We need a tracked firefighting robot with a water cannon for industrial fire brigades. Their crews have to get water onto burning tanks and pipe racks from places where nobody should stand, and look around there first. Plan on 120 a year. The cannon should throw 80 L/s with 10 bar at its inlet, fed by an outside pump through two 80 mm fire hoses with the usual quick couplings, rated 16 bar. It must aim 80 degrees to either side and from level up to 80 degrees, and stay on its tracks at full flow. If things go wrong it must be able to drive off and leave its hoses behind. It works close to the fire, so it has to keep itself wet, and no water may stay in it to freeze afterwards.

It has to fit our customers' trucks and gates: 1.95 m long with couplings, 950 mm wide with the cannon facing ahead, 1.5 m high with antennas when travelling, and no more than 600 kg. When it stops, the operator wants a camera view from at least 1.7 m. It carries 200 kg of kit on its deck, climbs 40 degrees empty, does 1.4 m/s on the flat and can drag a load behind it with all the pull it has. Three hours of driving at 1.2 kW on average, 48 V because that's what the chargers are, and IP65.

Our own shop turns, mills, saws, welds, bends tube, prints plastics and cuts and folds sheet. Around us are foundries for sand, investment and die casting, a forge, moulders, stampers, extruders, gear cutters, platers and board makers.

**Design reasoning**

## What the jet does to a light robot

At 10 bar, water leaves at √(2 × 10⁶ / 1000) = 44.7 m/s, so 80 L/s pushes back with 80 × 44.7 = 3.6 kN. The tilt axis lies 637 mm above the ground, since deck, pan joint and elbow are below it. A level jet therefore tips the robot backwards with 3.6 × 0.637 = 2.29 kN m.

The design mass is 520 kg, or 5.1 kN, centred 291 mm ahead of the last road wheels. That holds with 1.48 kN m, so the robot falls over. This shapes the layout more than anything else.

The other load cases are:

- 40 degrees empty: 5.1 × sin 40° = 3.28 kN of pull, plus 0.2 kN of rolling drag.
- 16 bar in every waterway.
- 200 kg on the deck.
- 3.7 kN at the tow point.

## Choices that the limits decide

| Question | Options | Numbers | Choice |
|---|---|---|---|
| Standing up to the jet | Ballast to 600 kg | holds 1.71 of 2.29 kN m | no |
| | 600 kg, and stretched to 1.95 m | about 2.3 kN m, no margin | no |
| | Limit the tilt by the measured pressure | see below | yes |
| Water to a moving nozzle | Hose loop | at a 300 mm bend radius, a 600 mm loop sweeps over the deck | no |
| | Hollow pan and tilt joints | 70 mm bore through each | yes |
| Holding the aim | Planetary gear and brake | a brake on each axis | no |
| | Single-start worm | 4.8° lead, holds without power | yes |
| 1.7 m view | Fixed mast | breaks the 1.5 m travel height | no |
| | Telescopic mast | 660 mm of lift | yes |

A raised barrel presses the robot down. At 25 degrees the tipping moment is 3.6 × (0.637 cos 25° − 0.537 sin 25°) = 1.26 kN m, 85% of what the weight holds. At 5 bar the recoil halves, and the barrel may go to 5 degrees below level.

The barrel parks at 31 degrees. A pressure transmitter on the feed lets the controller lower it, and a lost reading must send it back. The 36 degrees take 4 s at 9 deg/s. The jet has no shut-off valve, because stopping 80 L/s would hammer the hoses.

## Tracks and hull

The tub is a folded 6.35 mm belly between 7.94 mm sides, with a 15.88 mm top plate thick enough for blind threads. Tracks 150 mm wide stand 712 mm apart, which gives 862 mm overall.

Each side has three trailing arms and a front bogie that also carries the idler. Their springs have 7 mm wire, 43 mm mean diameter and 5.5 coils, so 54 N/mm. They are fitted 12 mm short of free length and start at 650 N.

## Force needed and force available

| Axis | Needed | Available |
|---|---|---|
| Each sprocket, 149 mm pitch radius | 3.48 kN / 2 × 0.149 = 259 N m at 40° | 9.6 N m × 30, less losses: 275 N m; 560 peak |
| Parking brakes | 3.28 kN | 2 × 16 × 30 / 0.149 = 6.4 kN |
| Tilt | 36 N m if the recoil is 10 mm off axis, 35 N m for 12 kg at 0.3 m, plus seals | 5.6 × 54 × 0.4 = 121 N m |
| Pan | 36 N m if the recoil is 10 mm off axis, plus seals and slope | 121 N m, same motor and gear |
| Mast | about 50 N of moving weight | 800 N |
| Each hose latch | about 2.2 kN, to be tested | 2.5 kN |

The 40 mm sprocket shaft sees 106 MPa in torsion at peak torque, counted on the 30 mm left between its two opposite keyways. It runs in two 6009 bearings. Each swivel spigot has two 6817 bearings, which carry the recoil so that only O-rings touch the liner.

## Water in, and hoses off

Two swinging inlets with check valves meet in a Y-piece, whose 79.6 mm plug enters a flared socket. At 16 bar the plug is pushed out with 1.6 × π/4 × 79.6² = 8.0 kN. With 3.3 kN allowed for hose drag, two 25 mm pins share 11.3 kN. Once they are drawn, the robot drives off its hoses.

Water runs at 19.6 m/s in the 72 mm feed pipe. That is fast, and I expect to need about 13.5 bar at the couplings. A small pipe from the lowest point leads to a valve that opens when the line goes slack. A branch on the monitor feeds twelve spray nozzles, 60 L/min in all, over deck and tracks.

## Materials and processes at 120 a year

| Pieces | Material | Process and what it asks |
|---|---|---|
| Tub, hatches | S235 | laser, folding, welding; seal grooves milled afterwards |
| Arms, bogie plates, roller carriers, tow hook | S355 | flat laser profiles, bores finished |
| Sprockets; their hubs, wheel axles | C45 | laser; turning |
| Road wheels, idlers, rollers | S235 | turned |
| Sprocket shafts, worms | 42CrMo4 | turned; worms hardened, journals ground |
| Worm wheels | phosphor bronze | turned; the throated teeth are milled one by one on a dividing head |
| Deck covers | DC01 | 1.9 mm sheet, folded and welded |
| Swivel bodies, return bend, Y-piece | A356 | sand casting: draft, cores, machined faces |
| Riser elbow; feed pipe, release socket | 304 | cast; bent or turned, then welded |
| Barrel, nozzle, motor cans, inlets | 6061-T6 | turned, anodised |
| Mast piston and bush | acetal | turned |

Die-casting tools make no sense for 120 sets. Tracks, reducers, servo motors, dampers, battery, latches, valves, camera modules and radios are bought.

## Leads

Every lead leaves the tub through a sealed socket in its top plate. Two conduits with slack for all of pan and tilt climb to a terminal box on the tilt joint. The mast cable hangs in a loop behind a guard.

## Building and opening it

1. Weld and paint the tub, then fit the wired sockets while it is empty.
2. Lower the drives onto their rests. Fit the output housings and sprockets.
3. Slide in the electronics tray, lower the battery and close the hatches.
4. Bolt on mast and pipework, plug in the Y-piece and fit the middle cover.
5. Fit arms, wheels and tracks.
6. Mount the monitor from two bench-built swivels, then the end covers and the mast head.

The battery lifts out under the front cover. A belly hatch, 260 × 432 mm clear, reaches motor plugs and brakes. Removing a whole drive means taking off mast, monitor and pipework first, because mast and pipework stand on the hatch above it and the monitor stands on the pipework.

## Against the brief

| Target | Verdict |
|---|---|
| 80 L/s at 10 bar | missed with 10 bar at the couplings: about 69 L/s, since it is sized for 10 bar at the nozzle. Nozzle or pipes must grow unless the buyer allows about 13.5 bar; flow and losses to be tested |
| Aim 80° each side, level to 80° | met as travel: 90° each side and −5 to 90°; the recoil limits low aim, see the next line |
| Stay standing at full flow | missed below 25°; level only up to 5 bar. At 25° 15% of the holding moment is left on flat ground, to be tested, and it needs a ground grip of 0.49 |
| Leave the hoses behind | to be tested; latch force has little reserve |
| Keep itself wet, drain itself | spray to be tested; draining missed: about 50 mL stands in the sprayer above its closed valve, which needs a drain of its own |
| 1.95 m long | met: 1.74 m with barrel level and sleeve out |
| 950 mm wide, 1.5 m high | met: 862 mm; 1.34 m over the antenna |
| 600 kg | not shown: 520 kg is the design figure, but the pieces may add up to about 570 kg before the changes below; to be added up and weighed |
| View from 1.7 m | met: 1.89 m |
| 200 kg on deck | the two front ribs hold it at rest if it is spread over them: 102 MPa, where DC01 may yield from about 140. A jolt of 1.4 g could bend them, so they must be deeper or of stronger steel; welds and screws to be tested. Kit there must come off before the barrel is lowered |
| 40° empty | torque met at 520 kg; at 570 kg it slightly exceeds the continuous rating, and at 600 kg, with the changes below, by 9%. Motor heat on a long climb and a grip of 0.84 to be tested; the motors must grow if their heat curve doesn't cover the climb. Not to tip back, its centre of mass must lie below 291 / tan 40° = 347 mm, to be worked out |
| 1.4 m/s | met: 13 × 72 mm × 100 rpm = 1.56 m/s |
| Drag with full pull | hook met: 59 MPa at the steady 3.7 kN, about 120 MPa at peak torque, where S355 yields at 345; the tail wall behind it to be tested |
| 3 h at 1.2 kW, 48 V | to be tested: 48 × 80 = 3.84 kWh for 3.6, so an aged or cold battery will miss it |
| IP65 | to be tested |
| 16 bar | feed pipe met: 1.6 × 72 / (2 × 2) = 29 MPa, where 304 yields at 210; castings and joints to be pressure-tested |

Weak spots, all still open:

- While the barrel is low, the pump must take at least 4 s from 5 to 10 bar.
- The bogie's idler jaw yields at 26 kN with the slide right out. I estimate 19 kN from a bump at 1 m/s, and so about 30 kN at full speed, where a hard step could bend it. The upper jaw needs a deeper root.
- The aiming camera passes only about 5 mm over the deck. Its case must sit higher, or the tilt must stop at level, which leaves about 30 mm.
- The tub is sealed but not flameproof, so I claim no explosion-protection class.

## It still tips, and may ignite vapour

The model that follows has none of these changes yet; the first two hold up its release. Legs, air supply and battery must share the 30 kg left below 600.

- Fold-out legs behind and beside the tracks must hold a level jet at 10 bar, however fast the pump rises, and lift before it drives off. Their reach has to be worked out, slopes included, and their feet must bite: 3.6 / 5.1 asks for a grip of 0.71.
- The tub must be purged before it is switched on and kept under clean air while it has power, and nothing outside it may be able to ignite vapour.
- A 100 Ah battery, aged to 80%, still gives 48 × 100 × 0.8 = 3.84 kWh. It adds about 10 kg and needs a larger bay; cold is to be tested.
- For the buyer: must 10 bar do at the couplings? That gives only 80 × √(10 / 13.5) = 69 L/s, so nozzle or pipes would have to grow.

design.py (build123d, millimetres) builds the pieces and their assembly, and ends with product, the parts list, where each made piece names the folder of its shop programs. Part 1 of 5:

FILE: design.py
"""Tracked firefighting and reconnaissance robot. It faces -y, and its left is +x."""

from collections import defaultdict
from contextlib import contextmanager
from functools import cache
from math import acos, asin, atan2, copysign, cos, degrees, dist, hypot, pi, radians, sin, tan

from build123d import *


# Stock plate
SKIN, SHEET, PLATE_5, PLATE_6, PLATE_8, PLATE_10, PLATE_13, PLATE_16, PLATE_19 = 1.9, 3.04, 4.76, 6.35, 7.94, 9.53, 12.7, 15.88, 19.05

# Fits and standard parts
PRESS, SEATED, SLIP, EDGE, EDGE_BREAK = 0.04, 0.02, 0.06, 0.5, 0.3
PITCH = {3: 0.5, 4: 0.7, 5: 0.8, 6: 1, 8: 1.25, 10: 1.5, 12: 1.75, 16: 2}
FINE, RELIEF = 1.5, 3
CLEAR = {3: 3.4, 4: 4.5, 5: 5.5, 6: 6.6, 8: 9, 10: 11, 12: 13}
HEX = {5: 8, 6: 10, 8: 13, 10: 16, 12: 18, 16: 24, 20: 24, 22: 27, 25: 30, 32: 36}
G1, G2_5, G_PITCH = 33.25, 75.18, 2.309  # ISO 228 pipe threads G1 and G2 1/2
BEARINGS = {"3002": (15, 32, 13), "6002": (15, 32, 9), "6204": (20, 47, 14), "6009": (45, 75, 16), "6817": (85, 110, 13)}
CIRCLIPS = {15: (14.3, 1, 1.1, 2.2), 20: (19, 1.2, 1.3, 2.2), 30: (28.6, 1.5, 1.6, 3.2), 85: (81.5, 3, 3.15, 5.7)}  # DIN 471: groove diameter, thickness, groove width, mean height
GLANDS = {12: (15, 22, 7.5), 16: (19, 25, 10.5), 20: (27, 26, 14)}  # across flats, height, bore
CORD, CORD_DEPTH, CORD_GROOVE, SLIDING_DEPTH = 2.5, 2, 3.4, 2.2
THICK_CORD, THICK_DEPTH, THICK_GROOVE = 3.5, 3, 4.6

# Tub
HULL_HALF, NOSE_Y, TAIL_Y, BELLY_Z, HULL_TOP = 258, -545, 582, 122, 346
HULL_INNER, WALL_TOP, FLOOR_Z, LID_TOP = HULL_HALF - PLATE_8, HULL_TOP - PLATE_16, BELLY_Z + PLATE_6, HULL_TOP + PLATE_10
TUB = [(NOSE_Y, WALL_TOP), (NOSE_Y, 219), (-496, BELLY_Z), (534, BELLY_Z), (TAIL_Y, 170), (TAIL_Y, WALL_TOP)]
TUB_BEND = 8
COAMING, COAMING_TOP, DOUBLER = (-320, 360), 366, (-470, -325)
BULKHEAD_Y, PORTAL_HALF, PORTAL_TOP = (-122, -18), 180, 280
BAY_HALF = 222
BATTERY_BAY, DRIVE_BAY, BELLY_BAY = (-513, -192, BAY_HALF), (5, 546, BAY_HALF), (56, 488, 130)  # front, back and half width of each opening
FRAME_WIDTH, REST_LENGTH, REST_X = 34, 76, 206
HATCH_LAP, HATCH_SCREW_LINE, HATCH_SEAL_LINE = 22, 14, 5
HATCH_CORD, HATCH_GROOVE, HATCH_SINK = 3, (3.969, 2.3), 13.5
BOSS_HEIGHT = 18
BOSS_TOP = FLOOR_Z + BOSS_HEIGHT
BATTERY, BATTERY_Y, BATTERY_FEET, BATTERY_NOTCH = (392, 244, 190), -376, (418, 190), (240, 40, 64)
TRAY_HALF, TRAY_ENDS, TRAY_SCREWS = 195, (-274, 20), [(-120, -264), (120, -264)]
TRAY_TOP = FLOOR_Z + PLATE_6
SHELF_HALF, SHELF_ENDS, SHELF_TOP, FUSE_Y = 194, (-246, -198), 280, -215
MODULES = {  # length between the ears, width, height; what it stands on; then x, y and turn of each copy
    "Servo driver": ((112, 72, 56), TRAY_TOP, [(-106, -16, 0), (106, -16, 0)]),
    "Contactor": ((50, 44, 62), TRAY_TOP, [(0, -18, 90)]),
    "Converter 24 V": ((100, 76, 48), TRAY_TOP, [(112, -100, 0)]),
    "Converter 12 V": ((64, 56, 28), TRAY_TOP, [(48, -190, 90)]),
    "Data radio": ((64, 60, 26), TRAY_TOP, [(110, -190, 90)]),
    "Video radio": ((64, 50, 24), TRAY_TOP, [(168, -190, 90)]),
    "Main fuse": ((64, 24, 30), SHELF_TOP, [(-4, FUSE_Y, 0)]),
    "Battery contactor": ((50, 40, 56), SHELF_TOP, [(-88, FUSE_Y, 0)]),
    "Converter fuse": ((40, 20, 24), SHELF_TOP, [(-160, FUSE_Y, 0)]),
    "Charge fuse": ((40, 20, 24), SHELF_TOP, [(75, FUSE_Y, 0)]),
    "Switch fuse": ((40, 20, 24), SHELF_TOP, [(142, FUSE_Y, 0)]),
    "Brake resistor": ((215, 60, 30), FLOOR_Z, [(-40, 350, 90), (40, 350, 90)]),
}
EAR, SHORT_EAR, EAR_THICK = 12, 7, 3
BOARD, BOARD_AT, BOARD_HOLES, STANDOFF = (190, 160, 1.6), (-81, -150), (180, 150), 10
BOARD_POSTS = [(-24, -75), (-18, 75)]  # between the plugs
BOARD_PLUGS = {"J1": (-2, 70), **{f"J{2 + k}": (86, 28 * k - 56) for k in range(5)}, "J7": (6, -71), "J8": (-11, -71), "J9": (-37, -71),
               "J10": (-86, -52), "J11": (-86, -34), "J12": (-68, 71), "J13": (-50, 71), "J14": (-30, 71), "J15": (-86, -8), "J16": (-86, 12), "J18": (-86, 32), "J19": (-86, 50)}
HULL_SOCKETS = {"conduit 1": (178, -100), "conduit 2": (222, -92), "mast": (166, -48), "left rear": (215, -48), "nose": (-178, -100), "power": (-222, -92), "right rear": (-190, -48)}
SOCKET_THREAD, SOCKET_FLAT, SOCKET_NECK, SOCKET_FLANGE, HARNESS_THREAD, HARNESS_PLUG = 25, 11.5, 21, 4, 22, 40
HOOK_Y, HOOK_Z, HOOK_PIN, HOOK_LUG_X, HOOK_CLIP, HOOK_SPRING_EYE = TAIL_Y + 28, 212, 20, (-22.7, 10), 38, (13, 40)
HOOK_WIRE, HOOK_COIL_D, HOOK_COIL_LENGTH = 2, 25, 13.5
HOOK_SPRING_FOOT = (TAIL_Y - HOOK_Y + HOOK_WIRE / 2, -33)  # on the tail wall, below the pin

# Deck
DECK_Z, SKIRT_Z, DECK_HALF, SKIN_BEND = 460, 325, 258.3, 2
DECK = [(572, HULL_TOP), (572, 398), (200, DECK_Z), (-394, DECK_Z), (-549, 356), (-549, SKIRT_Z)]
REAR_SLOPE = degrees(atan2(DECK_Z - DECK[1][1], DECK[1][0] - DECK[2][0]))
NOSE_SLOPE = degrees(atan2(DECK_Z - DECK[4][1], DECK[3][0] - DECK[4][0]))
DECK_SEAM, SLOPE_SEAM, SEAM_GAP = -135, 12, 1
DECK_SCREWS = [(-400, 336), *[(y, 356) for y in (-300, -190, -10, 100, 265, 340)]]
BATTEN_Y, BATTEN_ENDS, BATTEN_SCREWS = -58, (104, 251), (114, 241)
DECK_RIBS, RIB_HEIGHT = (-310, -215), 28
POD_HALF, POD_TOP, WING_RISE, WING_SPLAY, RAMP_HALF = 135, 414, 8, 24, 76
LAMP_X, LAMP_Z, RANGER_AT, MICROPHONE_AT = 105, 381, (-18, 377), (36, 377)
HOOD_HALF, HOOD_END, HOOD_TOP, TAIL_SLOT = 86, 540, 488, 105
REAR_FITTINGS = {"Data antenna": (-225, 392, 16), "Video antenna": (225, 392, 16), "Beacon": (-228, 548, 22), "Stop button": (200, 500, 22)}  # x, y, thread
TAIL_FITTINGS, TAIL_FITTING_Z = {"Isolator": -125, "Charge socket": -175}, 380
DECK_GLANDS, CONDUIT_THREAD = [(180, -110), (222, -90)], 20

# Running gear: y and z of each axis
TRACK_X, TRACK_WIDTH, BELT, TREAD, CORD_LINE, TRACK_PITCH, LINKS = 356, 150, 17, 15, 12, 72, 41
ROAD_D, IDLER_D, ROLLER_D, WHEEL_GAP = 120, 136, 76, 29
AXLE_Z = TREAD + BELT + ROAD_D / 2
STATION, ARM_REACH, ARM_WIDTH = 231, 148, 42
PIVOTS = [(-300 + k * STATION, 224) for k in range(3)]
ARM_AXLE = (ARM_REACH, AXLE_Z - PIVOTS[0][1])
BOGIE, FRONT_WHEEL, IDLER, SPROCKET = (-387, 187), (-462, AXLE_Z), (-548, 283), (503, 218)  # the cords run 41 x 72 = 2952 mm round them
ROLLERS = [(-80, 378), (197, 378)]
SPROCKET_TEETH, SPROCKET_PCD, SPROCKET_BORE = 13, 96, 72
SPROCKET_SEAT = round(SPROCKET_TEETH * TRACK_PITCH / (2 * pi)) - CORD_LINE
# The idler's slide goes 12 in and 16 out, for a loop of 2934 to 2976 mm; lengths are from the idler's axis
SLIDE_ANGLE, SLIDE_ENDS, SLIDE_WIDTH, SLIDE_THICK, SLIDE_PLAY, SLIDE_THREADED = 130, (-36, 20), 46, 36, 0.4, 15
JAW_ENDS, JAW_GAP, JAW_HALF, NUT_WINDOW, NUT_WINDOW_HALF, STUD_ROOM = (-53, 32), 36, 36, (-112, -86), 21, -148
JAW_HEEL, JAW_ROOT_R = (-58, -54), 5
EYE_BOSS, EYE_BUSH, EYE_PIN, CLEVIS_HALF = 32, 16, 12, 15
HUB_D, HUB_SPIGOT, HUB_PCD, HUB_BACK, HUB_FRONT, PIN_D, BUSH_D, BUSH_FLANGE, CAP_FACE = 90, 50, 70, -32, 26, 30, 36, 2, 38
WHEEL = dict(bearing="6204", seat=25, seal=32, cap=72, pcd=58, screw=5)
ROLLER = dict(bearing="6002", seat=20, seal=26, cap=54, pcd=43, screw=4)
WHEEL_LIP, WHEEL_SEAL, CAP_PILOT, CAP_THICK = 4.5, 4, 3, 6
DAMPER_LENGTH, DAMPER_SEAT, DAMPER_TOP_Z, DAMPER_LEAN, FRONT_LEAN = 160, 30, 311, 5, 63
DAMPER_TOPS = [(-308, DAMPER_TOP_Z), *[(y + 128, DAMPER_TOP_Z) for y, z in PIVOTS]]
DAMPER_MOUTH, DAMPER_COLLAR, BUFFERS = 88, 126, {"Arm buffer": 7, "Bogie buffer": 28}
SPRING_D, SPRING_WIRE, SPRING_COILS, SPRING_FREE = 50, 7, 5.5, 112
SPRING_FITTED = DAMPER_LENGTH - 2 * DAMPER_SEAT
RAIL_WIDTH, RAIL_HEIGHT, RAIL_WALL, RAIL_TOP, RAIL_ENDS = 50, 45, 5, 336, (-324, 312)
JACK_Y, JACK_ARM, LEG_WIDTH, LEG_HOLE, LEG_BLOCK, ROLLER_LIFT = -54, (-32, -18), 28, 35, 46, 15
HULL_FACE = HULL_HALF - TRACK_X
PIN_TAIL, PIN_BOSS, PIVOT_SEAL, POST_TAB = 40, 54, 9, (-36, -8)

# Track drive
DRIVE_RATIO, SHAFT_D, SHAFT_ENDS, HUB_ENDS = 30, 40, (-236, 49), (-18, 50)
OUTPUT_PILOT, OUTPUT_REACH, OUTPUT_PCD, OUTPUT_FLANGE, OUTPUT_BEARINGS = 90, 5, 112, 12, (-96, -48)
KEY, KEY_DEPTH, HUB_KEYWAY = (12, 8), 5, 23.3  # DIN 6885
KEYS = {"Reducer key": (110, -174, [0]), "Sprocket key": (63, 15, [0, 180])}  # length, middle, angles
REDUCER, REDUCER_REACH, REST_Y = (134, 140, 140), 190, (322, 480)
MOTOR_SQUARE, MOTOR_LENGTH, MOTOR_PCD, MOTOR_SHAFT = 130, 270, 145, 58

# Waterway
PAN_Y, PAN_Z, PAN_POSE, TILT_POSE = -91, 481, -11, 31
PIPE_D, WATER_D, ELBOW_Z, ELBOW_R, OUTLET, LOOP_R = 92, 72, 156, 52, 72, 68
FLANGE_D, FLANGE_PCD, FLANGE_THICK, PILOT_D, PILOT, SEAL_D = 124, 110, 8, 82, 5, 89
SPOT_D, SPOT_REACH, SPOT_HEIGHT, SPOT_STOCK = 40, 6, 4, 1.5  # spot faces on the backs of the cast flanges; they reach so far past each screw's axis
LOOP_FACE = -ELBOW_Z - FLANGE_THICK - 1
LOOP_X = LOOP_FACE - 10
BASE_BOSS, BASE_COLLAR, CLAMP_NIP = 150, (164, 3.5), 0.3
BASE_D, BASE_PCD, BASE_Z, BASE_RIM, BASE_HEIGHT, BASE_SINK = 200, 180, 456, 8, 16, 7.5
STOP_SCREW_R, STOP_ANGLE, STOP_TIP_ROOM, STOP_PIN_R, STOP_SPREAD = 70, 20, 5, 67.5, 102
RISER_D, RISER_FLANGE, RISER_BOLTS, RISER_TAIL, WEB_X, WEB_HALF = 84, 12, (200, 100), 10, 72, 58
RISER_TOP = BASE_Z - PILOT - 1
FEED_D, FEED_WALL, FEED_Z, FEED_END, FEED_BEND, FEED_RISE, FEED_KNEE = 76, 2, 416, 343, 300, 5, 50
FEED_START = (PAN_Y + ELBOW_R + RISER_TAIL, RISER_TOP - ELBOW_R)
RELEASE_D, RELEASE_NECK, RELEASE_BORE, RELEASE_BELL, RELEASE_ENDS, RELEASE_SHOULDER, RELEASE_FACE = 150, 100, 80, (98, 106), (335, 430), 380, 383
RELEASE_FLAT, RELEASE_SEAL, RELEASE_BOLTS, RELEASE_FOOT_Y = FEED_Z - LID_TOP - PLATE_5, RELEASE_FACE - 4.2, (124, 84), 402
PLUG_D, PLUG_LAND, PLUG_LENGTH, LEAD_IN, GAUGE_Y, GAUGE_THREAD = 79.6, 7.5, 12.5, 20, 356, 14
DRAIN_D, DRAIN_BORE, DRAIN_Y, DRAIN_X, DRAIN_BEND, DRAIN_END, DRAIN_THREADED = 12, 8, 16, -90, 30, 588, 10
DRAIN_Z, SADDLE_X, SADDLE_HALF, SADDLE_SOCKET = LID_TOP + PLATE_5 + DRAIN_D / 2, (-40, -1), 9.5, 6
LATCH_Y, LATCH_DROOP, LATCH_PIN, LATCH_STROKE, LATCH_DEPTH = 405, 10, 25, 13, 10
LATCH_NOSE, LATCH_THREADED, LATCH_SEATS, LATCH_D, LATCH_LENGTH = 36, 20, 144, 40, 120
FORK_Y, FORK_ANGLE, BRANCH, BRANCH_D, BRANCH_BORE = 490, 21, 215, 96, 64
INLET_SPIGOT, INLET_DEPTH, INLET_BORE, INLET_SCREW, BALL_D, BALL_AT, BALL_SEAL, SOCKET_D, NECK_D = 76, 34, 62, 13, 96, 85, -12, 112, 76
INLET_SEAL, COUPLING_AT, COUPLING_STUB, COUPLING_DEPTH, G_RELIEF = -27, 50, 22, 23.6, 4.2
INLET_SEAL_D, INLET_STEP, INLET_GROOVE, INLET_SCREWS, INLET_SINK = 74, 21, 69, (0, 45, 135, 180, 225, 315), 9
TRUNNION_D, TRUNNION_HOLE, TRUNNION_BUSH, TRUNNION_DEPTH = 10, 12, 8, 8.5
CHECK_LENGTH, CHECK_SEAT, CHECK_HINGE, CHECK_OPEN = 38, 6, (2.6, -8.02), 80
CHECK_FLOOR = INLET_DEPTH + CHECK_LENGTH + 0.2
INLET_POSE, INLET_SWING = {-1: 24, 1: 12}, 26

# Swivel, the same for pan and tilt
MODULE, WHEEL_TEETH, WORM_PITCH_D, WHEEL_FACE, BACKLASH = 2, 54, 24, 14, 0.26
WHEEL_THROAT, WHEEL_RIM, THROAT_HALF = MODULE * (WHEEL_TEETH + 2), 115, (2.5, 6.5)
THROAT_R = WORM_PITCH_D / 2 + 1.5 * MODULE  # wider than the worm, which then bears in the middle of the teeth
LEAD_ANGLE = degrees(asin(MODULE / WORM_PITCH_D))
WORM_Y, WORM_Z, WORM_LEAD = 66.2, 34, pi * MODULE / cos(radians(LEAD_ANGLE))
WHEEL_PITCH_R = WORM_LEAD * WHEEL_TEETH / (2 * pi)
COVER_D, COVER_PCD, MOUTH, HOUSING_D, CHAMBER_D = 168, 154, 8, 140, 122
SWIVEL_BEARINGS, SWIVEL_SEAL_D, SWIVEL_SEALS, SPIGOT_END, SPIGOT_NECK, COVER_LIP = (5, 48), 82, (75, 83), 90, 92, (92.4, 4.2)
SPIGOT_PLAY = 0.4  # in the liner: the bearings carry the recoil, and only the rings touch
LINER_D, LINER_ENDS, LINER_LEAD, DIRT_SEAL_Z = 88, (69, SPIGOT_END + 1), 2.5, 1.7
WEEP_Z, WEEP_D, WEEP_DEPTH, WEEP_BOSS, LINER_WEEP, LINER_WEEPS = sum(SWIVEL_SEALS) / 2, 4, 20, (55, 7), 2, (30, 120, 210, 300)
WHEEL_KEY, WHEEL_KEY_DEPTH, WHEEL_KEYWAY = (6, 6, 20), 3.5, 45.3
SWIVEL_BORES = [(CHAMBER_D, 47), (110 - SEATED, 61), (102, LINER_ENDS[0]), (LINER_D, LINER_ENDS[1])]
PAD_X, PAD_PCD, MOUNT_PILOT, MOUNT_BACK, MOTOR_FACE, GEARMOTOR_D, GEARMOTOR_PCD, GEARMOTOR_SHAFT = 76, 51, 4.5, -21, -10, 42, 20, 8
GEARMOTOR_BODY, GEARMOTOR_LENGTH, MOUNT_BORE, COUPLING_BORE, SET_SCREW_AT = 35, 146, 10, 30, 22
CAN_D, CAN_SEAT, CAN_BORE, CAN_ENDS, CAN_SEAL, CAN_SCREW_AT = 68, 62, 52, (-124, -4), -17.3, -8.5
CAN_MOUTH, CAN_STEP = 63.4, -12
CAN_GLAND, CAN_WAIST, CAN_TURN, CAN_NECK = -104, 62, 10, 28
CAN_THREAD, CAN_THREADED, CAN_CAP, CAN_FLOOR = 60, 12, 66, 8
WORM_HALF, WORM_TAIL, WORM_BUSH, WORM_RELIEF = 18, 12, (16, 22, 34), 1.5
WORM_JOURNALS = [(15, MOUNT_PILOT + WORM_RELIEF, MOUNT_PILOT + BEARINGS["3002"][2]), (WORM_TAIL - 0.04, PAD_X + WORM_HALF, PAD_X + WORM_BUSH[2] - 1)]  # diameter, start and end; ground after hardening
WORM_BORES = [(32, MOUNT_PILOT + BEARINGS["3002"][2]), (29, PAD_X + WORM_BUSH[1]), (WORM_BUSH[0], PAD_X + WORM_BUSH[2]), (WORM_BUSH[0] - 0.5, PAD_X + WORM_BUSH[2] + 1)]
PAN_BOX = [(-56, -30), (-54, -128, 6), (54, -128, 6), (56, -30)]
TILT_BOX = [(-126, 0), (-124, -30), (-102, -106, 5), (-8, -114, 5), (44, -50), (46, 0)]
PAN_ROOM = [(-38, -93, 6), (-38, -121, 6), (38, -121, 6), (38, -93, 6)]
TILT_ROOM = [(-113, -42, 6), (-97, -97, 6), (-30, -104, 6), (-30, -88, 6), (-62, -70), (-84, -42, 6)]
PAN_LID_SCREWS, TILT_LID_SCREWS = [(-46, -119), (46, -119), (-46, -88), (46, -88)], [(-108, -22), (-19, -103), (-88, -33)]
BOX_TOP, BOX_GLANDS, BOX_LID_GLANDS, BOX_CONDUITS = 70, [(-10, 22), (2, 46), (14, 22)], [(-42, -94), (-66, -88)], [(-92, -76), (-46, -91)]
TERMINALS, TERMINALS_AT, TERMINALS_TURN = (37, 16, 26), (-89, -69), -74
BOX_DEPTH, DRAFT = 52, 1.5

# Barrel and nozzle: distances from the tilt axis
BARREL_D, BARREL_NECK, COLLAR_ENDS, BARREL_END = 98, 84, (218, 258), 282
NOZZLE_D, NOZZLE_END, NOZZLE_TAPER, NOZZLE_THROAT, NOZZLE_SEALS = 90, 458, (352, 378), 62, (416, 426)
SPIDER_D, SPIDER_ENDS, SPIDER_WINDOWS, SPOKE = 78, (282.2, 302), (20, 70), 4
SLEEVE_ENDS, SLEEVE_D, RIM_D, SLEEVE_STROKE = (364, 484), 120, 148, 30
TOOTH_RING_D, TOOTH_RING_AT, FOG_TEETH, BAFFLE_D, BAFFLE_ENDS, BAFFLE_NUT, STEM_D = 128, 475, 30, 76, (456, 476), 467, 18
STEM_ENDS = (BARREL_END - 12, BAFFLE_NUT + 17)
COLLAR_HALF, COLLAR_TOP, ACTUATOR_UP, LUG_AT = 47, 56, 86, 392
COLLAR_SCREWS, ACTUATOR_SCREWS = [(28, 228), (28, 248), (-28, 238)], [(-18, 227), (18, 227)]
CASE, CASE_BELOW, CASE_DROOP, CASE_WALL, CASE_SCREWS = (2 * COLLAR_HALF, 84, 88), 40, 9, 4, [(20, -68), (-22, -68)]
CASE_AT = (-117, 332)  # close under the nozzle, to pass over deck and tracks at the lowest tilt
BEZEL_D, BEZEL_THREAD, WINDOW_D, CUP_D, CUP_LENGTH, CUP_LOCKS = 76, 62, 52, 68, 66, [(7, -16), (-7, -16)]
WINDOW_AT, VISOR, CUP_FLOOR, CUP_THREADED, CUP_BORE = 7, 16, 7 - CUP_LENGTH, 15, 58.5
BEZEL_THREADED, BEZEL_SEAL, BEZEL_NOSE, CUP_LEAD = 14, -25.5, 29, (-20.3, -17.3)
SPRAYER_ANGLE, SPRAYER_BOSS, VALVE_LENGTH, VALVE_TURN, SPRAYER_D, SPRAYER_LENGTH, SPRAYER_THREAD = 40, 54, 90, 130, 56, 114, 30
SPRAYER_HEAD_D, SPRAYER_ROOM, SPRAYER_THREADED, SPRAYER_BEVEL, JET_THREAD, JET_THREADED, JET_DEPTH = 66, 26, 15, 8, 6, 8, 24

# Mast
MAST_X, MAST_Y, MAST_STROKE = 94, 254, 660
MAST_D, MAST_WALL, MAST_TOP, RAM_D, RAM_WALL = 70, 4, 1150, 50, 3
FOOT_PCD, FOOT_FLANGE, FOOT_FLOOR, FOOT_PAD, FOOT_PILOT = 100, 10, 22, -8, 72
MAST_FLOOR, MAST_SLOT = LID_TOP + FOOT_FLOOR, MAST_D + 6
PISTON, PISTON_NECK, PISTON_THREADED, MAST_NUT_THREAD, NUT_LOCK = 30, 24, 26, 30, 13
MAST_COLLAR_D, MAST_COLLAR, MAST_COLLAR_PCD = 84, (1123, 1162), 72
HEAD_X, HEAD_Y, HEAD_Z, HEAD_EAVES, HEAD_RIDGE, HEAD_CAMERA_Z = (54, 182), (186, 368), 1178, 1271, 1290, 1233
HEAD_GABLE, BACK_DEPTH, BACK_LEAN = 35, 20, 18
BACK_VENT = (80, 40)
HEAD_SCREW_Y, PLUG_PCD, GUIDE_ROD, GUIDE_ROD_D, GUIDE_ROD_LENGTH = (196, 358), 28, (134, 218), 12, 705
HEAD_GLAND, HEAD_TERMINALS, GAS_DETECTOR, GAS_DETECTOR_AT = (165, 345), (165, 295), (56, 50, 60), (106, 325)
RAM_PLUG, PLUG_VENT, RAM_SCREWS, COLLAR_SET_SCREWS = 4, 8.5, (0, 120, 240), (30, 90, 150)
RAM_LENGTH = HEAD_Z - RAM_PLUG - MAST_FLOOR - PISTON
GUARD_X, GUARD_Y, GUARD_KNEE, GUARD_LIP, GUARD_WIDTH = 148, (222, 384), 993, (194, 1138), 56
MAST_CABLE, CLIP_REACH, GUARD_CLIPS = 9, 14, [(254, 620), (254, 830)]
REAR_CAMERA_X, REAR_CAMERA_Z, REAR_LUG_HALF, REAR_GLAND = 188, 760, 20, (190, 338)
GUARD_FEET, GUARD_TOP_SCREWS, MAST_SOCKET = [(168, 250), (168, 360)], [(166, 256), (166, 290)], (206, 280)


# ---------------------------------------------------------------- sketches and features that many pieces share

FLIP = Rot(180, 0, 0)


def up(z):
    return Pos(0, 0, z)


def at(origin, z=(0, 0, 1), x=None):
    return Location(Plane(origin, x_dir=x, z_dir=z))


def polar(radius, angle, centre=(0, 0)):
    return centre[0] + radius * cos(radians(angle)), centre[1] + radius * sin(radians(angle))


def less(point, origin):
    return point[0] - origin[0], point[1] - origin[1]


def circle_of(pcd, count, start=0):
    return [polar(pcd / 2, start + 360 * k / count) for k in range(count)]


def corners(width, depth, centre=(0, 0)):
    return [(centre[0] + i * width / 2, centre[1] + j * depth / 2) for i in (-1, 1) for j in (-1, 1)]


def ears(size, x, y, turn=0, ear=EAR):
    return [polar((size[0] + ear) / 2, turn + a, (x, y)) for a in (0, 180)]


def spots(points, z=0, turn=Location(), frame=Location()):
    return [frame * Pos(x, y, z) * turn for x, y in points]


def radial(diameter, z, angles):
    return [at((*polar(diameter / 2, a), z), (*polar(1, a), 0), (0, 0, 1)) for a in angles]


def corner(a, b, c, radius):
    """The corner b, or the three points of the arc that rounds it."""
    back, ahead = (a - b).normalized(), (c - b).normalized()
    half = radians(back.get_angle(ahead)) / 2
    return [b + back * radius / tan(half), b + (back + ahead).normalized() * (radius / sin(half) - radius), b + ahead * radius / tan(half)] if radius else [b]


def outline(points, plane=Plane.XY):
    """A polygon; a third number rounds that corner."""
    tips = [Vector(p[:2]) for p in points]
    turns = [corner(a, b, c, sum(p[2:])) for a, b, c, p in zip(tips[-1:] + tips, tips, tips[1:] + tips, points)]
    edges = [Edge.make_three_point_arc(*t) for t in turns if len(t) > 1] + [Edge.make_line(s[-1], t[0]) for s, t in zip(turns, turns[1:] + turns)]
    with BuildSketch(plane) as sketch:
        make_face(edges)
    return sketch.sketch


def disc(diameter, bore=0, plane=Plane.XY):
    with BuildSketch(plane) as sketch:
        Circle(diameter / 2)
        if bore:
            Circle(bore / 2, mode=Mode.SUBTRACT)
    return sketch.sketch


def oblong(x0, x1, y0, y1, radius=0, plane=Plane.XY):
    return outline([(*p, radius) if radius else p for p in ((x0, y0), (x1, y0), (x1, y1), (x0, y1))], plane)


def square(width, depth, radius=0, plane=Plane.XY):
    return oblong(-width / 2, width / 2, -depth / 2, depth / 2, radius, plane)


def hexagon(across, plane=Plane.XY):
    return outline(circle_of(across / cos(pi / 6), 6), plane)


def level(z):
    return Plane.XY.offset(z)


def steps(start, *lands):
    """Diameter and z along a stepped shaft or bore; each land is its diameter and where it ends."""
    points = []
    for diameter, end in lands:
        points += [(diameter, start), (diameter, end)]
        start = end
    return points


def section(outside, inside=(), edge=EDGE):
    """Half section of a turned piece, both lines with z rising. Square outer corners get a lead-in chamfer."""
    inside = list(inside) or [(0, outside[0][1]), (0, outside[-1][1])]
    ring = [Vector(d / 2, z) for d, z in dict.fromkeys([*outside, *inside[::-1]])]
    ring = [b for a, b, c in zip(ring[-1:] + ring, ring, ring[1:] + ring) if a.X or b.X or c.X]
    points = []
    for a, b, c in zip(ring[-1:] + ring, ring, ring[1:] + ring):
        into, away = (b - a).normalized(), (c - b).normalized()
        broken = edge and b.X and into.cross(away).Z > 0.99 and min((b - a).length, (c - b).length) > 2.1 * edge
        points += [b - into * edge, b + away * edge] if broken else [b]
    return outline([(p.X, p.Y) for p in points], Plane.XZ)


def groove(inner, outer, z, width):
    extrude(disc(outer, inner, level(z)), width, mode=Mode.SUBTRACT)


def open_groove(root, crest, z, width):
    """A groove that a hand meets, with both rims broken."""
    flank = [(root / 2, 0), (crest / 2 - EDGE, 0), (crest / 2 + EDGE, 2 * EDGE)]
    revolve(outline([(r, z - out) for r, out in flank] + [(r, z + width + out) for r, out in flank[::-1]], Plane.XZ), Axis.Z, mode=Mode.SUBTRACT)


def holes(places, diameter, depth, above=0):
    """Flat-bottomed or through holes, down the z of each place."""
    with Locations(*[p * up(above) for p in places]):
        Cylinder(diameter / 2, depth + above, align=(Align.CENTER, Align.CENTER, Align.MAX), mode=Mode.SUBTRACT)


def through(points, diameter):
    with Locations(*points):
        Hole(diameter / 2)


@cache
def tapped_room(size, depth):
    core, drilled = round(size - PITCH[size] + 0.01, 1), depth + 2 * PITCH[size]
    with BuildPart() as room:
        revolve(section([(0, -drilled - 0.3 * core), *steps(-drilled, (core, -depth), (size, 1))], edge=0), Axis.Z)
    return room.part


def tapped(places, size, depth):
    """Blind tapped holes, drilled two pitches deeper than the thread."""
    room = tapped_room(size, depth)
    with Locations(*places):
        add(room, mode=Mode.SUBTRACT)


def strip(points, thick, radius, plane):
    """Section of folded sheet: the points are its outside, and every fold turns left."""
    line = [Vector(p) for p in points]
    normals = [Vector(0, 0, 1).cross(b - a).normalized() for a, b in zip(line, line[1:])]
    inner = [p + (m + n) * (thick / (1 + m.dot(n))) for p, m, n in zip(line, normals[:1] + normals, normals + normals[-1:])]
    side = lambda run, r: [(p.X, p.Y, r) if 0 < k < len(run) - 1 else (p.X, p.Y) for k, p in enumerate(run)]
    return outline(side(line, radius + thick) + side(inner, radius)[::-1], plane)


def deburred(sheet, shortest=50):
    """A cut piece that is too large for the tumbler: its long edges are broken on the belt sander."""
    normals = defaultdict(list)
    with BuildPart() as p:
        add(sheet)
        for face in p.faces():
            for edge in face.edges().filter_by(lambda e: e.length > shortest):
                normals[edge].append(face.normal_at(edge @ 0.5))
        chamfer([edge for edge, sides in normals.items() if abs(sides[0].dot(sides[-1])) < 0.5], EDGE_BREAK)
    return p.part


def fold(plane, a, b, angle, thick=SKIN, radius=SKIN_BEND):
    """Adds a bend on the edge a to b, which has the sheet on its right, and gives the flange's plane: x along the edge, y outward."""
    edge = Location(plane) * Pos(*a) * Rot(0, 0, degrees(atan2(b[1] - a[1], b[0] - a[0])))
    centre = thick + radius if angle > 0 else -radius
    axis = Axis((edge * up(centre)).position, Plane(edge).x_dir * (1 if angle > 0 else -1))
    revolve(oblong(0, dist(a, b), 0, thick, plane=Plane(edge * Rot(90, 0, 0))), axis, abs(angle))
    return Plane(edge * up(centre) * Rot(angle, 0, 0) * up(-centre))


def resting(points, plane, ground, gap=0.02):
    """The flange with these corners, trimmed so that its edge stands on the plane of another sheet."""
    height = lambda p: min(ground.to_local_coords(plane.from_local_coords((*p, z))).Z for z in (0, SKIN)) - gap
    kept = []
    for a, b in zip(points, points[1:] + points):
        ha, hb = height(a), height(b)
        kept += [a] * (ha >= 0)
        if ha * hb < 0:
            kept.append(tuple(u + (v - u) * ha / (ha - hb) for u, v in zip(a, b)))
    return outline(kept, plane)


def key_shape(key, plane=Plane.XY):
    with BuildSketch(plane) as sketch:
        SlotOverall(key[2], key[0])
    return sketch.sketch


def key_seat(diameter, depth, z, angle=0):
    return radial(diameter - 2 * depth, z, [angle])[0]


def tapered(diameter, length):
    """What is left of a diameter after a lead-in of that length."""
    return diameter - 2 * length * tan(radians(LEAD_IN))


def seal_recess(place):
    """The female half of a waterway joint: a seat for the pilot, and a step for the O-ring round it."""
    holes([place], PILOT_D, PILOT + 1)
    holes([place], SEAL_D, CORD_DEPTH)


# ---------------------------------------------------------------- places that follow from the sizes

DAMPER_FEET = [polar(DAMPER_LENGTH, -90 - lean, top) for top, lean in zip(DAMPER_TOPS, (FRONT_LEAN, *[DAMPER_LEAN] * 3))]
NOSE_PLANE = Plane(Pos(0, *DECK[4]) * Rot(NOSE_SLOPE, 0, 0))
REAR_PLANE = Plane(Pos(0, *DECK[2]) * Rot(-REAR_SLOPE, 0, 0))
COVERS = {"Deck": [(DECK_SEAM - SEAM_GAP, DECK_Z), *DECK[3:]], "Middle": [polar(SLOPE_SEAM, -REAR_SLOPE, DECK[2]), DECK[2], (DECK_SEAM, DECK_Z)], "Tail": [*DECK[:2], polar(SLOPE_SEAM + SEAM_GAP, -REAR_SLOPE, DECK[2])]}
SLIDE = Pos(*less(IDLER, BOGIE)) * Rot(0, 0, SLIDE_ANGLE)
RISER_INLET, RISER_OUTLET = at((0, *FEED_START), (0, 1, 0), (1, 0, 0)), Pos(0, PAN_Y, RISER_TOP)
RELEASE_SCREWS, LATCH_ANGLES = corners(*RELEASE_BOLTS, (0, RELEASE_FOOT_Y)), (180 - LATCH_DROOP, LATCH_DROOP)
MOTOR_PAD = at((-PAD_X, WORM_Y, WORM_Z), (1, 0, 0), (0, -1, 0))
ELBOW_MOUTH = at((-OUTLET, 0, ELBOW_Z), (-1, 0, 0), (0, 0, 1))
LOOP_INLET, LOOP_OUTLET = at((-OUTLET, 0, 0), (1, 0, 0), (0, 0, 1)), at((LOOP_FACE, -2 * LOOP_R, 0), (1, 0, 0), (0, 1, 0))
SPRAYER_AT = polar(LOOP_R, 180 + SPRAYER_ANGLE, (LOOP_X, -LOOP_R))
BASE_STUDS, BASE_DOWEL = circle_of(BASE_PCD, 8, 22.5), polar(66, 67.5)
OUTLET_SCREWS, OUTLET_DOWELS, SPIGOT_SCREWS = circle_of(FLANGE_PCD, 6), circle_of(FLANGE_PCD, 2, 90), circle_of(FLANGE_PCD, 8)
LOOP_FLANGES = [(LOOP_INLET, OUTLET_SCREWS), (LOOP_OUTLET, SPIGOT_SCREWS[1:])]
COVER_SCREWS = [polar(COVER_PCD / 2, a) for a in (0, 40, 90, 165, 200, 240, 280, 320)]
COVER_JACKS = [polar(COVER_PCD / 2, a) for a in (65, 115, 140, 300)]
STOP_SCREW, STOP_PINS = polar(STOP_SCREW_R, STOP_ANGLE), [polar(STOP_PIN_R, STOP_ANGLE + side * STOP_SPREAD) for side in (-1, 1)]
PAD_SCREWS, GEARMOTOR_SCREWS, CAN_SCREWS = circle_of(PAD_PCD, 4, 45), circle_of(GEARMOTOR_PCD, 3), (180, 270)
CASE_PLACE = Pos(0, *CASE_AT) * Rot(CASE_DROOP, 0, 0)
REDUCER_INPUT = at((-REDUCER_REACH, 0, 0), (-1, 0, 0), (0, 0, 1))
HUB_SCREWS, SPROCKET_SCREWS, OUTPUT_SCREWS = circle_of(HUB_PCD, 4), circle_of(SPROCKET_PCD, 6), circle_of(OUTPUT_PCD, 6, 30)
FOOT_SCREWS, PLUG_SCREWS, BRACKET_SCREWS = circle_of(FOOT_PCD, 4, 45), circle_of(PLUG_PCD, 4, 45), circle_of(MAST_COLLAR_PCD, 3)
DETECTOR_SCREWS, HEAD_TERMINAL_SCREWS = ears(GAS_DETECTOR, *GAS_DETECTOR_AT), ears(TERMINALS, *HEAD_TERMINALS, 90, SHORT_EAR)
# Two layers of curtain: six cones spray level, and six down onto deck and tracks.
JETS = radial(SPRAYER_HEAD_D, 20, range(0, 360, 60)) + [r * Rot(0, -45, 0) for r in radial(SPRAYER_HEAD_D - SPRAYER_BEVEL, SPRAYER_BEVEL / 2, range(30, 360, 60))]
LATCH_HOLES = [at((0, -FORK_Y, 0), (0, 1, 0), (1, 0, 0)) * r for r in radial(BRANCH_D, LATCH_Y, LATCH_ANGLES)]
TERMINAL_SCREWS = ears(TERMINALS, *TERMINALS_AT, TERMINALS_TURN, SHORT_EAR)
BOX_ROOF = up(BOX_TOP) * Rot(DRAFT, 0, 0)
TOOTH_RING_SCREWS, CAMERA_SCREWS = circle_of(118, 3, 30), circle_of(34, 2)
HEAD_CAMERA = at((sum(HEAD_X) / 2 + 8, HEAD_Y[0], HEAD_CAMERA_Z), (0, -1, 0), (1, 0, 0))
HEAD_PROBE = HEAD_CAMERA * Pos(41, -32)
REAR_CAMERA = at((REAR_CAMERA_X, GUARD_Y[1], REAR_CAMERA_Z), (0, 1, 0), (1, 0, 0))
DRAIN_PORT, DRAIN_OUTLET = at((SADDLE_X[0], DRAIN_Y, DRAIN_Z), (-1, 0, 0), (0, 1, 0)), at((DRAIN_X, DRAIN_END, DRAIN_Z), (0, 1, 0), (1, 0, 0))
WEEP = radial(2 * sum(WEEP_BOSS), WEEP_Z, [0])


def on_rear_slope(x, y):
    return Location(REAR_PLANE) * Pos(x, (y - DECK[2][0]) / cos(radians(REAR_SLOPE)))


def on_tail(x):
    return at((x, DECK[0][0], TAIL_FITTING_Z), (0, 1, 0), (1, 0, 0))


def on_nose(x, z):
    return at((x, DECK[4][0], z), (0, -1, 0), (1, 0, 0))


def branch_end(side):
    return Rot(0, 0, -side * FORK_ANGLE) * at((0, BRANCH, 0), (0, 1, 0), (0, 0, 1))


def box_glands():
    a, b = Vector(TILT_BOX[1][:2]), Vector(TILT_BOX[2][:2])
    along = (b - a).normalized()
    return [at((a + b) / 2 + along * offset + Vector(0, 0, z), along.cross(Vector(0, 0, 1)), (0, 0, 1)) for offset, z in BOX_GLANDS]


def round_bay(bay, by, plane=Plane.XY):
    """The outline that lies so far outside a bay's opening."""
    return oblong(-bay[2] - by, bay[2] + by, bay[0] - by, bay[1] + by, 6 + by, plane)


def hatch_screws(bay):
    x, y0, y1, inset = bay[2] + HATCH_SCREW_LINE, bay[0] - HATCH_SCREW_LINE, bay[1] + HATCH_SCREW_LINE, 20
    rows = round((bay[1] - bay[0]) / 110)
    return [(i * x, bay[0] + inset + (bay[1] - bay[0] - 2 * inset) * k / rows) for i in (-1, 1) for k in range(rows + 1)] + [(i * 65, y) for i in (-3, -1, 1, 3) for y in (y0, y1) if abs(i * 65) < x]


def module_screws(floor):
    return [screw for size, z, copies in MODULES.values() if z == floor for place in copies for screw in ears(size, *place)]


def along_slide(length, way=1):
    return SLIDE * at((length, 0, 0), (way, 0, 0), (0, 1, 0))


def bump_angle(pivot, top, foot, stroke):
    """How far an arm swings while its damper closes by that stroke."""
    a, b = dist(pivot, top), dist(pivot, foot)
    opening = lambda length: degrees(acos((a * a + b * b - length * length) / (2 * a * b)))
    return round(opening(DAMPER_LENGTH) - opening(DAMPER_LENGTH - stroke), 2)


def on_guard(y, z):
    return at((GUARD_X + SKIN, y, z), (1, 0, 0), (0, -1, 0))


def wheel_face(kind):
    return WHEEL_LIP + 2 * BEARINGS[kind["bearing"]][2] + CAP_PILOT


def head_screws(out=0):
    return [at((x + side * out, y, HEAD_Z + PLATE_10 / 2), (side, 0, 0)) for side, x in zip((-1, 1), HEAD_X) for y in HEAD_SCREW_Y]


def on_both_flanks(points, half):
    return [at((side * half, y, z), (side, 0, 0)) for side in (-1, 1) for y, z in points]


# ---------------------------------------------------------------- tub

def make_belly_plate():
    with BuildPart() as p:
        extrude(strip(TUB, PLATE_6, TUB_BEND, Plane.YZ), HULL_INNER, both=True)
        holes(spots(TRAY_SCREWS, FLOOR_Z), 6, PLATE_6)
        extrude(round_bay(BELLY_BAY, HATCH_LAP + 1, level(BELLY_Z)), PLATE_6, mode=Mode.SUBTRACT)
    return p.part


def make_belly_frame():  # as high as the drive rests, so that a drive slides over it to the opening
    with BuildPart() as p:
        extrude(round_bay(BELLY_BAY, FRAME_WIDTH), PLATE_19)
        extrude(round_bay(BELLY_BAY, 0), PLATE_19, mode=Mode.SUBTRACT)
        tapped(spots(hatch_screws(BELLY_BAY), turn=FLIP), 6, 12)
    return p.part


def make_side_plate():
    with BuildPart() as p:
        coaming = [(COAMING[1], HULL_TOP), (COAMING[1], COAMING_TOP, 6), (COAMING[0], COAMING_TOP, 6), (COAMING[0], HULL_TOP)]
        extrude(outline([(NOSE_Y, HULL_TOP), *[(*c, TUB_BEND + PLATE_6) for c in TUB[1:-1]], (TAIL_Y, HULL_TOP), *coaming]), PLATE_8 / 2, both=True)
        through([BOGIE, *PIVOTS], PIN_TAIL + 0.3)
        with Locations(*[(y, z + sum(POST_TAB) / 2) for y, z in DAMPER_TOPS]):
            Box(PLATE_19 + 0.8, POST_TAB[1] - POST_TAB[0] + 0.6, PLATE_8, mode=Mode.SUBTRACT)
        through([SPROCKET], OUTPUT_PILOT + 0.4)
        through([polar(OUTPUT_PCD / 2, a, SPROCKET) for a in range(30, 360, 60)], CLEAR[8])
        through(DECK_SCREWS, 5)
    return p.part


def make_bogie_doubler():  # it takes the track's pull on the bogie's pin into belly and top plate
    with BuildPart() as p:
        extrude(oblong(*DOUBLER, FLOOR_Z, WALL_TOP, 4), PLATE_16 / 2, both=True)
        through([BOGIE], PIN_TAIL + 0.3)
    return p.part


def make_bulkhead():  # a portal, with a notch in each leg for the tray to slide in
    half = [(PORTAL_HALF, PORTAL_TOP, 30), (PORTAL_HALF, TRAY_TOP + 0.6), (TRAY_HALF + 1, TRAY_TOP + 0.6), (TRAY_HALF + 1, FLOOR_Z), (HULL_INNER, FLOOR_Z, 12), (HULL_INNER, WALL_TOP, 12)]
    with BuildPart() as p:
        extrude(outline(half + [(-x, *rest) for x, *rest in half[::-1]]), PLATE_6)
    return p.part


def make_drive_rest():  # the drive lies on two of them until the output housing's pilot picks it up
    with BuildPart() as p:
        extrude(square(REST_LENGTH, 30, 3), PLATE_19)
    return p.part


def socket_section(play=0):
    """A socket's neck, with the flat that keeps it from turning."""
    with BuildSketch() as sketch:
        Circle(SOCKET_THREAD / 2 + play)
        split(bisect_by=Plane.YZ.offset(SOCKET_FLAT + play), keep=Keep.BOTTOM)
    return sketch.sketch


def make_top_plate():
    with BuildPart() as p:
        extrude(oblong(-HULL_INNER, HULL_INNER, NOSE_Y, TAIL_Y), PLATE_16)
        for bay in (BATTERY_BAY, DRIVE_BAY):
            extrude(round_bay(bay, 0), PLATE_16, mode=Mode.SUBTRACT)
            tapped(spots(hatch_screws(bay), PLATE_16), 6, 9.5)
        with BuildSketch(), Locations(*HULL_SOCKETS.values()):
            add(socket_section(0.3))
        extrude(amount=PLATE_16, mode=Mode.SUBTRACT)
        through(corners(*RISER_BOLTS, (0, PAN_Y)), 10)
    return p.part


def hatch(bay, thick):
    width, depth = HATCH_GROOVE
    with BuildPart() as p:
        extrude(round_bay(bay, HATCH_LAP), thick)
        with BuildSketch():
            add(round_bay(bay, HATCH_SEAL_LINE + width / 2))
            add(round_bay(bay, HATCH_SEAL_LINE - width / 2), mode=Mode.SUBTRACT)
        extrude(amount=depth, mode=Mode.SUBTRACT)
        through(hatch_screws(bay), CLEAR[6])
    return p.part


def make_battery_hatch():
    return hatch(BATTERY_BAY, PLATE_6)


def make_drive_hatch():
    with BuildPart() as p:
        add(hatch(DRIVE_BAY, PLATE_10))
        through([(MAST_X, MAST_Y)], FOOT_PILOT + 0.4)
        holes(spots(FOOT_SCREWS, PLATE_10, frame=Pos(MAST_X, MAST_Y)), 6, PLATE_10)
        through(RELEASE_SCREWS, 8)
    return p.part


def make_belly_hatch():  # it lies flush in the belly, and opens on motor plugs, brakes, drives and mast motor while deck and pipework stay on
    with BuildPart() as p:
        add(hatch(BELLY_BAY, PLATE_6))
        with Locations(*spots(hatch_screws(BELLY_BAY), PLATE_6)):
            CounterSinkHole(CLEAR[6] / 2, HATCH_SINK / 2, counter_sink_angle=90)
        through(module_screws(FLOOR_Z), 4)
    return p.part


def make_hatch_seal(bay):
    line = round_bay(bay, HATCH_SEAL_LINE).wire()
    with BuildPart() as p:
        sweep(disc(HATCH_CORD, plane=Plane(line @ 0, z_dir=line % 0)), line)
    return p.part


def make_floor_boss():
    with BuildPart() as p:
        revolve(section(steps(0, (22, BOSS_HEIGHT)), steps(0, (6, BOSS_HEIGHT))), Axis.Z)
    return p.part


def board_holes(centre=(0, 0)):
    return corners(*BOARD_HOLES, centre) + [(centre[0] + x, centre[1] + y) for x, y in BOARD_POSTS]


def make_tray():  # it lies flat on the belly, which takes the heat of drivers and converters
    with BuildPart() as p:
        extrude(oblong(-TRAY_HALF, TRAY_HALF, *TRAY_ENDS, 10), PLATE_6)
        through(TRAY_SCREWS, 7)
        through(module_screws(TRAY_TOP), 4)
        through(board_holes(BOARD_AT), 3)
    return p.part

def fuse_shelf_blank():
    (web, end), inner, outer, under = SHELF_ENDS, 5, 5 + PLATE_5, SHELF_TOP - PLATE_5
    zed = [(TRAY_ENDS[0], TRAY_TOP), (web + PLATE_5, TRAY_TOP, outer), (web + PLATE_5, under, inner), (end, under), (end, SHELF_TOP), (web, SHELF_TOP, outer), (web, TRAY_TOP + PLATE_5, inner), (TRAY_ENDS[0], TRAY_TOP + PLATE_5)]
    with BuildPart() as p:
        extrude(outline(zed, Plane.YZ), SHELF_HALF, both=True)
        holes(spots(TRAY_SCREWS, TRAY_TOP + PLATE_5), 7, PLATE_5)
    return p.part


def make_fuse_shelf():  # it holds the fuses close under the battery hatch
    with BuildPart() as p:
        add(fuse_shelf_blank())
        holes(spots(module_screws(SHELF_TOP), SHELF_TOP), 4, PLATE_5)
    return p.part


def make_control_board():
    with BuildPart() as p:
        extrude(square(*BOARD[:2]), BOARD[2])
        through(board_holes(), 3.2)
    return p.part


def make_hook_lug():
    with BuildPart() as p:
        extrude(outline([(TAIL_Y - HOOK_Y, -30), (24, -22, 18), (24, 22, 18), (TAIL_Y - HOOK_Y, 30)]), PLATE_13)
        through([(0, 0)], HOOK_PIN + 0.4)
    return p.part


def make_tow_hook():
    wall = TAIL_Y - HOOK_Y
    with BuildPart() as p:
        extrude(outline([(16, wall), (24, -10, 10), (24, 102, 24), (wall, 102, 18), (wall, 50, 3), (-18, 50, 3), (-18, 80, 8), (2, 80, 8), (2, 36, 8), (-25, 16, 12), (-25, -20, 18)]), PLATE_19 / 2, both=True)
        through([(0, 0)], HOOK_PIN + 0.4)
        through([HOOK_SPRING_EYE], 4)
    return p.part


# ---------------------------------------------------------------- deck: its front cover slides off forward, and its tail cover lifts off aft

def skin(cover):
    extrude(strip(COVERS[cover], SKIN, SKIN_BEND, Plane.YZ), DECK_HALF, both=True)


def make_deck_skin():
    with BuildPart() as p:
        skin("Deck")
        holes(spots([(0, PAN_Y)], DECK_Z), BASE_D + 4, SKIN)
        extrude(oblong(-128, 128, 12, 104, 6, NOSE_PLANE), -SKIN, mode=Mode.SUBTRACT)
    return p.part


def make_middle_skin():
    with BuildPart() as p:
        skin("Middle")
        holes(spots([(0, PAN_Y)], DECK_Z), BASE_D + 4, SKIN)
        holes(spots(DECK_GLANDS, DECK_Z), CONDUIT_THREAD + 0.4, SKIN)
        holes(spots([(side * x, BATTEN_Y) for side in (-1, 1) for x in BATTEN_SCREWS], DECK_Z), CLEAR[5], SKIN)
    return p.part


def make_tail_skin():
    beside, behind = HOOD_HALF - 4, HOOD_END - DECK[2][0] + 8
    half = [(40, 30, 6), (40, 112, 6), (beside, 112, 6), (beside, behind, 3), (TAIL_SLOT, behind, 6), (TAIL_SLOT, 400)]
    with BuildPart() as p:
        skin("Tail")
        # The feed pipe and the mast rise through the slope.
        extrude(outline(half + [(-x, *rest) for x, *rest in half[::-1]], REAR_PLANE), -10, mode=Mode.SUBTRACT)
        extrude(oblong(-TAIL_SLOT, TAIL_SLOT, SKIRT_Z, 420, 6, Plane.XZ.offset(-DECK[0][0])), 8, mode=Mode.SUBTRACT)
        with BuildSketch(on_rear_slope(MAST_X, MAST_Y)):
            SlotCenterPoint((0, -30), (0, 0), MAST_SLOT)
        extrude(amount=-SKIN, mode=Mode.SUBTRACT)
        for x, y, thread in [*REAR_FITTINGS.values(), (*MAST_SOCKET, SOCKET_THREAD), (*REAR_GLAND, 12)]:
            holes([on_rear_slope(x, y)], thread + 0.4, SKIN)
        holes([on_tail(x) for x in TAIL_FITTINGS.values()], 22.4, SKIN)
        holes([on_rear_slope(*foot) for foot in GUARD_FEET], 6.4, SKIN)
    return p.part


def cheek(cover):
    back, *bends, front = COVERS[cover]
    with BuildPart() as p:
        extrude(outline(list(dict.fromkeys([(back[0], SKIRT_Z), back, *[(*c, SKIN_BEND + SKIN) for c in bends], front, (front[0], SKIRT_Z)]))), SKIN / 2, both=True)
        through([screw for screw in DECK_SCREWS if front[0] < screw[0] < back[0]], 6)
    return p.part


def make_deck_cheek():
    return cheek("Deck")


def make_middle_cheek():
    return cheek("Middle")


def make_tail_cheek():
    return cheek("Tail")


def make_deck_batten():  # it stiffens the skin beside the monitor
    with BuildPart() as p:
        extrude(oblong(*BATTEN_ENDS, -10, 10, 3), -PLATE_8)
        through([(x, 0) for x in BATTEN_SCREWS], 5)
    return p.part


def make_deck_rib():
    with BuildPart() as p:
        extrude(oblong(-DECK_HALF, DECK_HALF, -RIB_HEIGHT, 0, 4), PLATE_5)
    return p.part


def make_lamp_panel():
    face = Plane.XZ.offset(-DECK[4][0] - SKIN)
    foot, brow, half, length = DECK[4][1] + 1.3, POD_TOP - 3.4, POD_HALF - 2.5, 130
    flare = length * tan(radians(WING_SPLAY))
    with BuildPart() as p:
        extrude(oblong(-half, half, foot, brow, plane=face), SKIN)
        roof = fold(face, (-half, brow), (half, brow), WING_RISE - 90)
        extrude(resting([(0, 0), (2 * half, 0), (2 * half + flare + 2, length), (-flare - 2, length)], roof, NOSE_PLANE), SKIN)
        low, high, rise = foot + 3, brow - 1, length * tan(radians(WING_RISE)) + 1
        right = fold(face, (-half, low), (-half, high), WING_SPLAY - 90)
        extrude(resting([(0, 0), (high - low, 0), (high - low + rise, length), (0, length)], right, NOSE_PLANE), SKIN)
        left = fold(face, (half, high), (half, low), WING_SPLAY - 90)
        extrude(resting([(0, 0), (high - low, 0), (high - low, length), (-rise, length)], left, NOSE_PLANE), SKIN)
        holes([on_nose(side * LAMP_X, LAMP_Z) for side in (-1, 1)], 32.4, SKIN)
        holes([on_nose(*RANGER_AT)], 22.4, SKIN)
        holes([on_nose(*MICROPHONE_AT)], 16.4, SKIN)
    return p.part


def wedge(top, half, length, depth, grounds):
    """A sloping cover whose two flanks are folded down onto the sheets below."""
    flat = half - SKIN - SKIN_BEND
    extrude(oblong(-flat, flat, 0, length, plane=top), SKIN)
    for a, b in (((-flat, 0), (-flat, depth)), ((flat, depth), (flat, 0))):
        flank = fold(top, a, b, -90)
        with BuildSketch(flank) as sketch:
            for k, ground in enumerate(grounds):
                add(flank.to_local_coords(resting([(0, 0), (depth, 0), (depth, 120), (0, 120)], flank, ground)), mode=Mode.INTERSECT if k else Mode.ADD)
        extrude(sketch.sketch, SKIN)


def make_nose_ramp():
    front, back = (DECK[4][0] + 4, POD_TOP + 5), (DECK[3][0] - 1, DECK_Z + 1.6)
    top = Plane(Pos(0, *front) * Rot(degrees(atan2(back[1] - front[1], back[0] - front[0])), 0, 0) * up(-SKIN))
    with BuildPart() as p:
        wedge(top, RAMP_HALF, dist(front, back), dist(front, back) - 14, [NOSE_PLANE, Plane(Pos(0, DECK[4][0], POD_TOP) * Rot(WING_RISE, 0, 0))])
    return p.part


def make_release_hood():
    back, front = (HOOD_END, HOOD_TOP), (DECK[2][0] + 6, DECK_Z + 1)
    top = Plane(Pos(0, *back) * Rot(0, 0, 180) * Rot(-degrees(atan2(back[1] - front[1], back[0] - front[0])), 0, 0) * up(-SKIN))
    flat, length, beside_mast = HOOD_HALF - SKIN - SKIN_BEND, dist(front, back), HOOD_END - MAST_Y - 48
    with BuildPart() as p:
        extrude(oblong(-flat, flat, 0, length, plane=top), SKIN)
        for a, b in (((-flat, 0), (-flat, beside_mast)), ((flat, length - 20), (flat, 0))):
            flank = fold(top, a, b, -90)
            extrude(resting([(0, 0), (dist(a, b), 0), (dist(a, b), 120), (0, 120)], flank, REAR_PLANE), SKIN)
        with BuildSketch(Location(top) * Pos(-MAST_X, HOOD_END - MAST_Y + 1)):
            SlotCenterPoint((0, 30), (0, 0), MAST_SLOT)
        extrude(amount=SKIN, mode=Mode.SUBTRACT)
    return p.part


# ---------------------------------------------------------------- suspension

def pivot_pin(wall):
    seat, clip = HUB_BACK - BUSH_FLANGE, HUB_FRONT + BUSH_FLANGE + 0.3
    with BuildPart() as p:
        revolve(section(steps(HULL_FACE - wall, (PIN_TAIL, HULL_FACE), (PIN_BOSS, seat), (PIN_D - SLIP, clip + 4.5))), Axis.Z)
        groove(CIRCLIPS[PIN_D][0], PIN_D + 1, clip, CIRCLIPS[PIN_D][2])
    return p.part


def make_pivot_pin():
    return pivot_pin(PLATE_8)


def make_bogie_pin():
    return pivot_pin(PLATE_8 + PLATE_16)


def make_rail_post():
    tail, rail = HULL_FACE - PLATE_8, -RAIL_WIDTH / 2
    tab = [(HULL_FACE, POST_TAB[1]), (tail, POST_TAB[1]), (tail, POST_TAB[0]), (HULL_FACE, POST_TAB[0])]
    with BuildPart() as p:
        extrude(outline([(HULL_FACE, -50), (rail, -18), (rail, 14), (HULL_FACE, 6), *tab]), PLATE_19 / 2, both=True)
        tapped([at((rail, 0, 0), (1, 0, 0))], 10, 24)
    return p.part


def rail_bolts():
    return [at((y, RAIL_WIDTH / 2, RAIL_TOP - DAMPER_TOP_Z), (0, 1, 0)) for y, z in DAMPER_TOPS + ROLLERS]


def make_rail():
    half, inner = RAIL_WIDTH / 2, RAIL_WIDTH / 2 - RAIL_WALL
    channel = [(-half, 0), (half, 0), (half, RAIL_HEIGHT), (inner, RAIL_HEIGHT), (inner, RAIL_WALL), (-inner, RAIL_WALL), (-inner, RAIL_HEIGHT), (-half, RAIL_HEIGHT)]
    with BuildPart() as p:
        extrude(outline(channel, Plane.YZ.offset(RAIL_ENDS[0])), RAIL_ENDS[1] - RAIL_ENDS[0])
        holes(rail_bolts(), CLEAR[10], RAIL_WIDTH)
        through([(y, 0) for y, z in ROLLERS], LEG_HOLE)
    return p.part


def make_carrier_guide():
    with BuildPart() as p:
        extrude(square(LEG_BLOCK, LEG_BLOCK, 3), PLATE_10)
        extrude(square(PLATE_19 + 0.6, LEG_WIDTH + 0.6), PLATE_10, mode=Mode.SUBTRACT)
    return p.part


def make_roller_carrier():  # the jack bolt lifts it; its leg slides in the guide, and a bolt through the rail clamps it
    bolt, leg = DAMPER_TOP_Z - ROLLERS[0][1], LEG_WIDTH / 2
    toe, (low, high) = bolt - ROLLER_LIFT - leg, JACK_ARM
    with BuildPart() as p:
        extrude(outline([(JACK_Y - 14, low, 3), (-leg, low), (-leg, toe, 6), (leg, toe, 6), (leg, -26), (20, -14, 8), (20, 20, 16), (-20, 20, 16), (-20, high, 6), (JACK_Y - 14, high, 3)]), PLATE_19 / 2, both=True)
        with BuildSketch():
            SlotCenterPoint((0, bolt - ROLLER_LIFT / 2), (0, bolt), CLEAR[10] + 0.1)
        extrude(amount=PLATE_19, both=True, mode=Mode.SUBTRACT)
        through([(0, 0)], ROLLER["seat"])
        holes([at((JACK_Y, 0, 0), (0, 1, 0))], 10, 40)
    return p.part


def arm_holes(axles, eye):
    through([(0, 0)], HUB_SPIGOT + 0.4)
    through(HUB_SCREWS, CLEAR[6])
    through(axles, WHEEL["seat"])
    through([eye], EYE_BUSH)
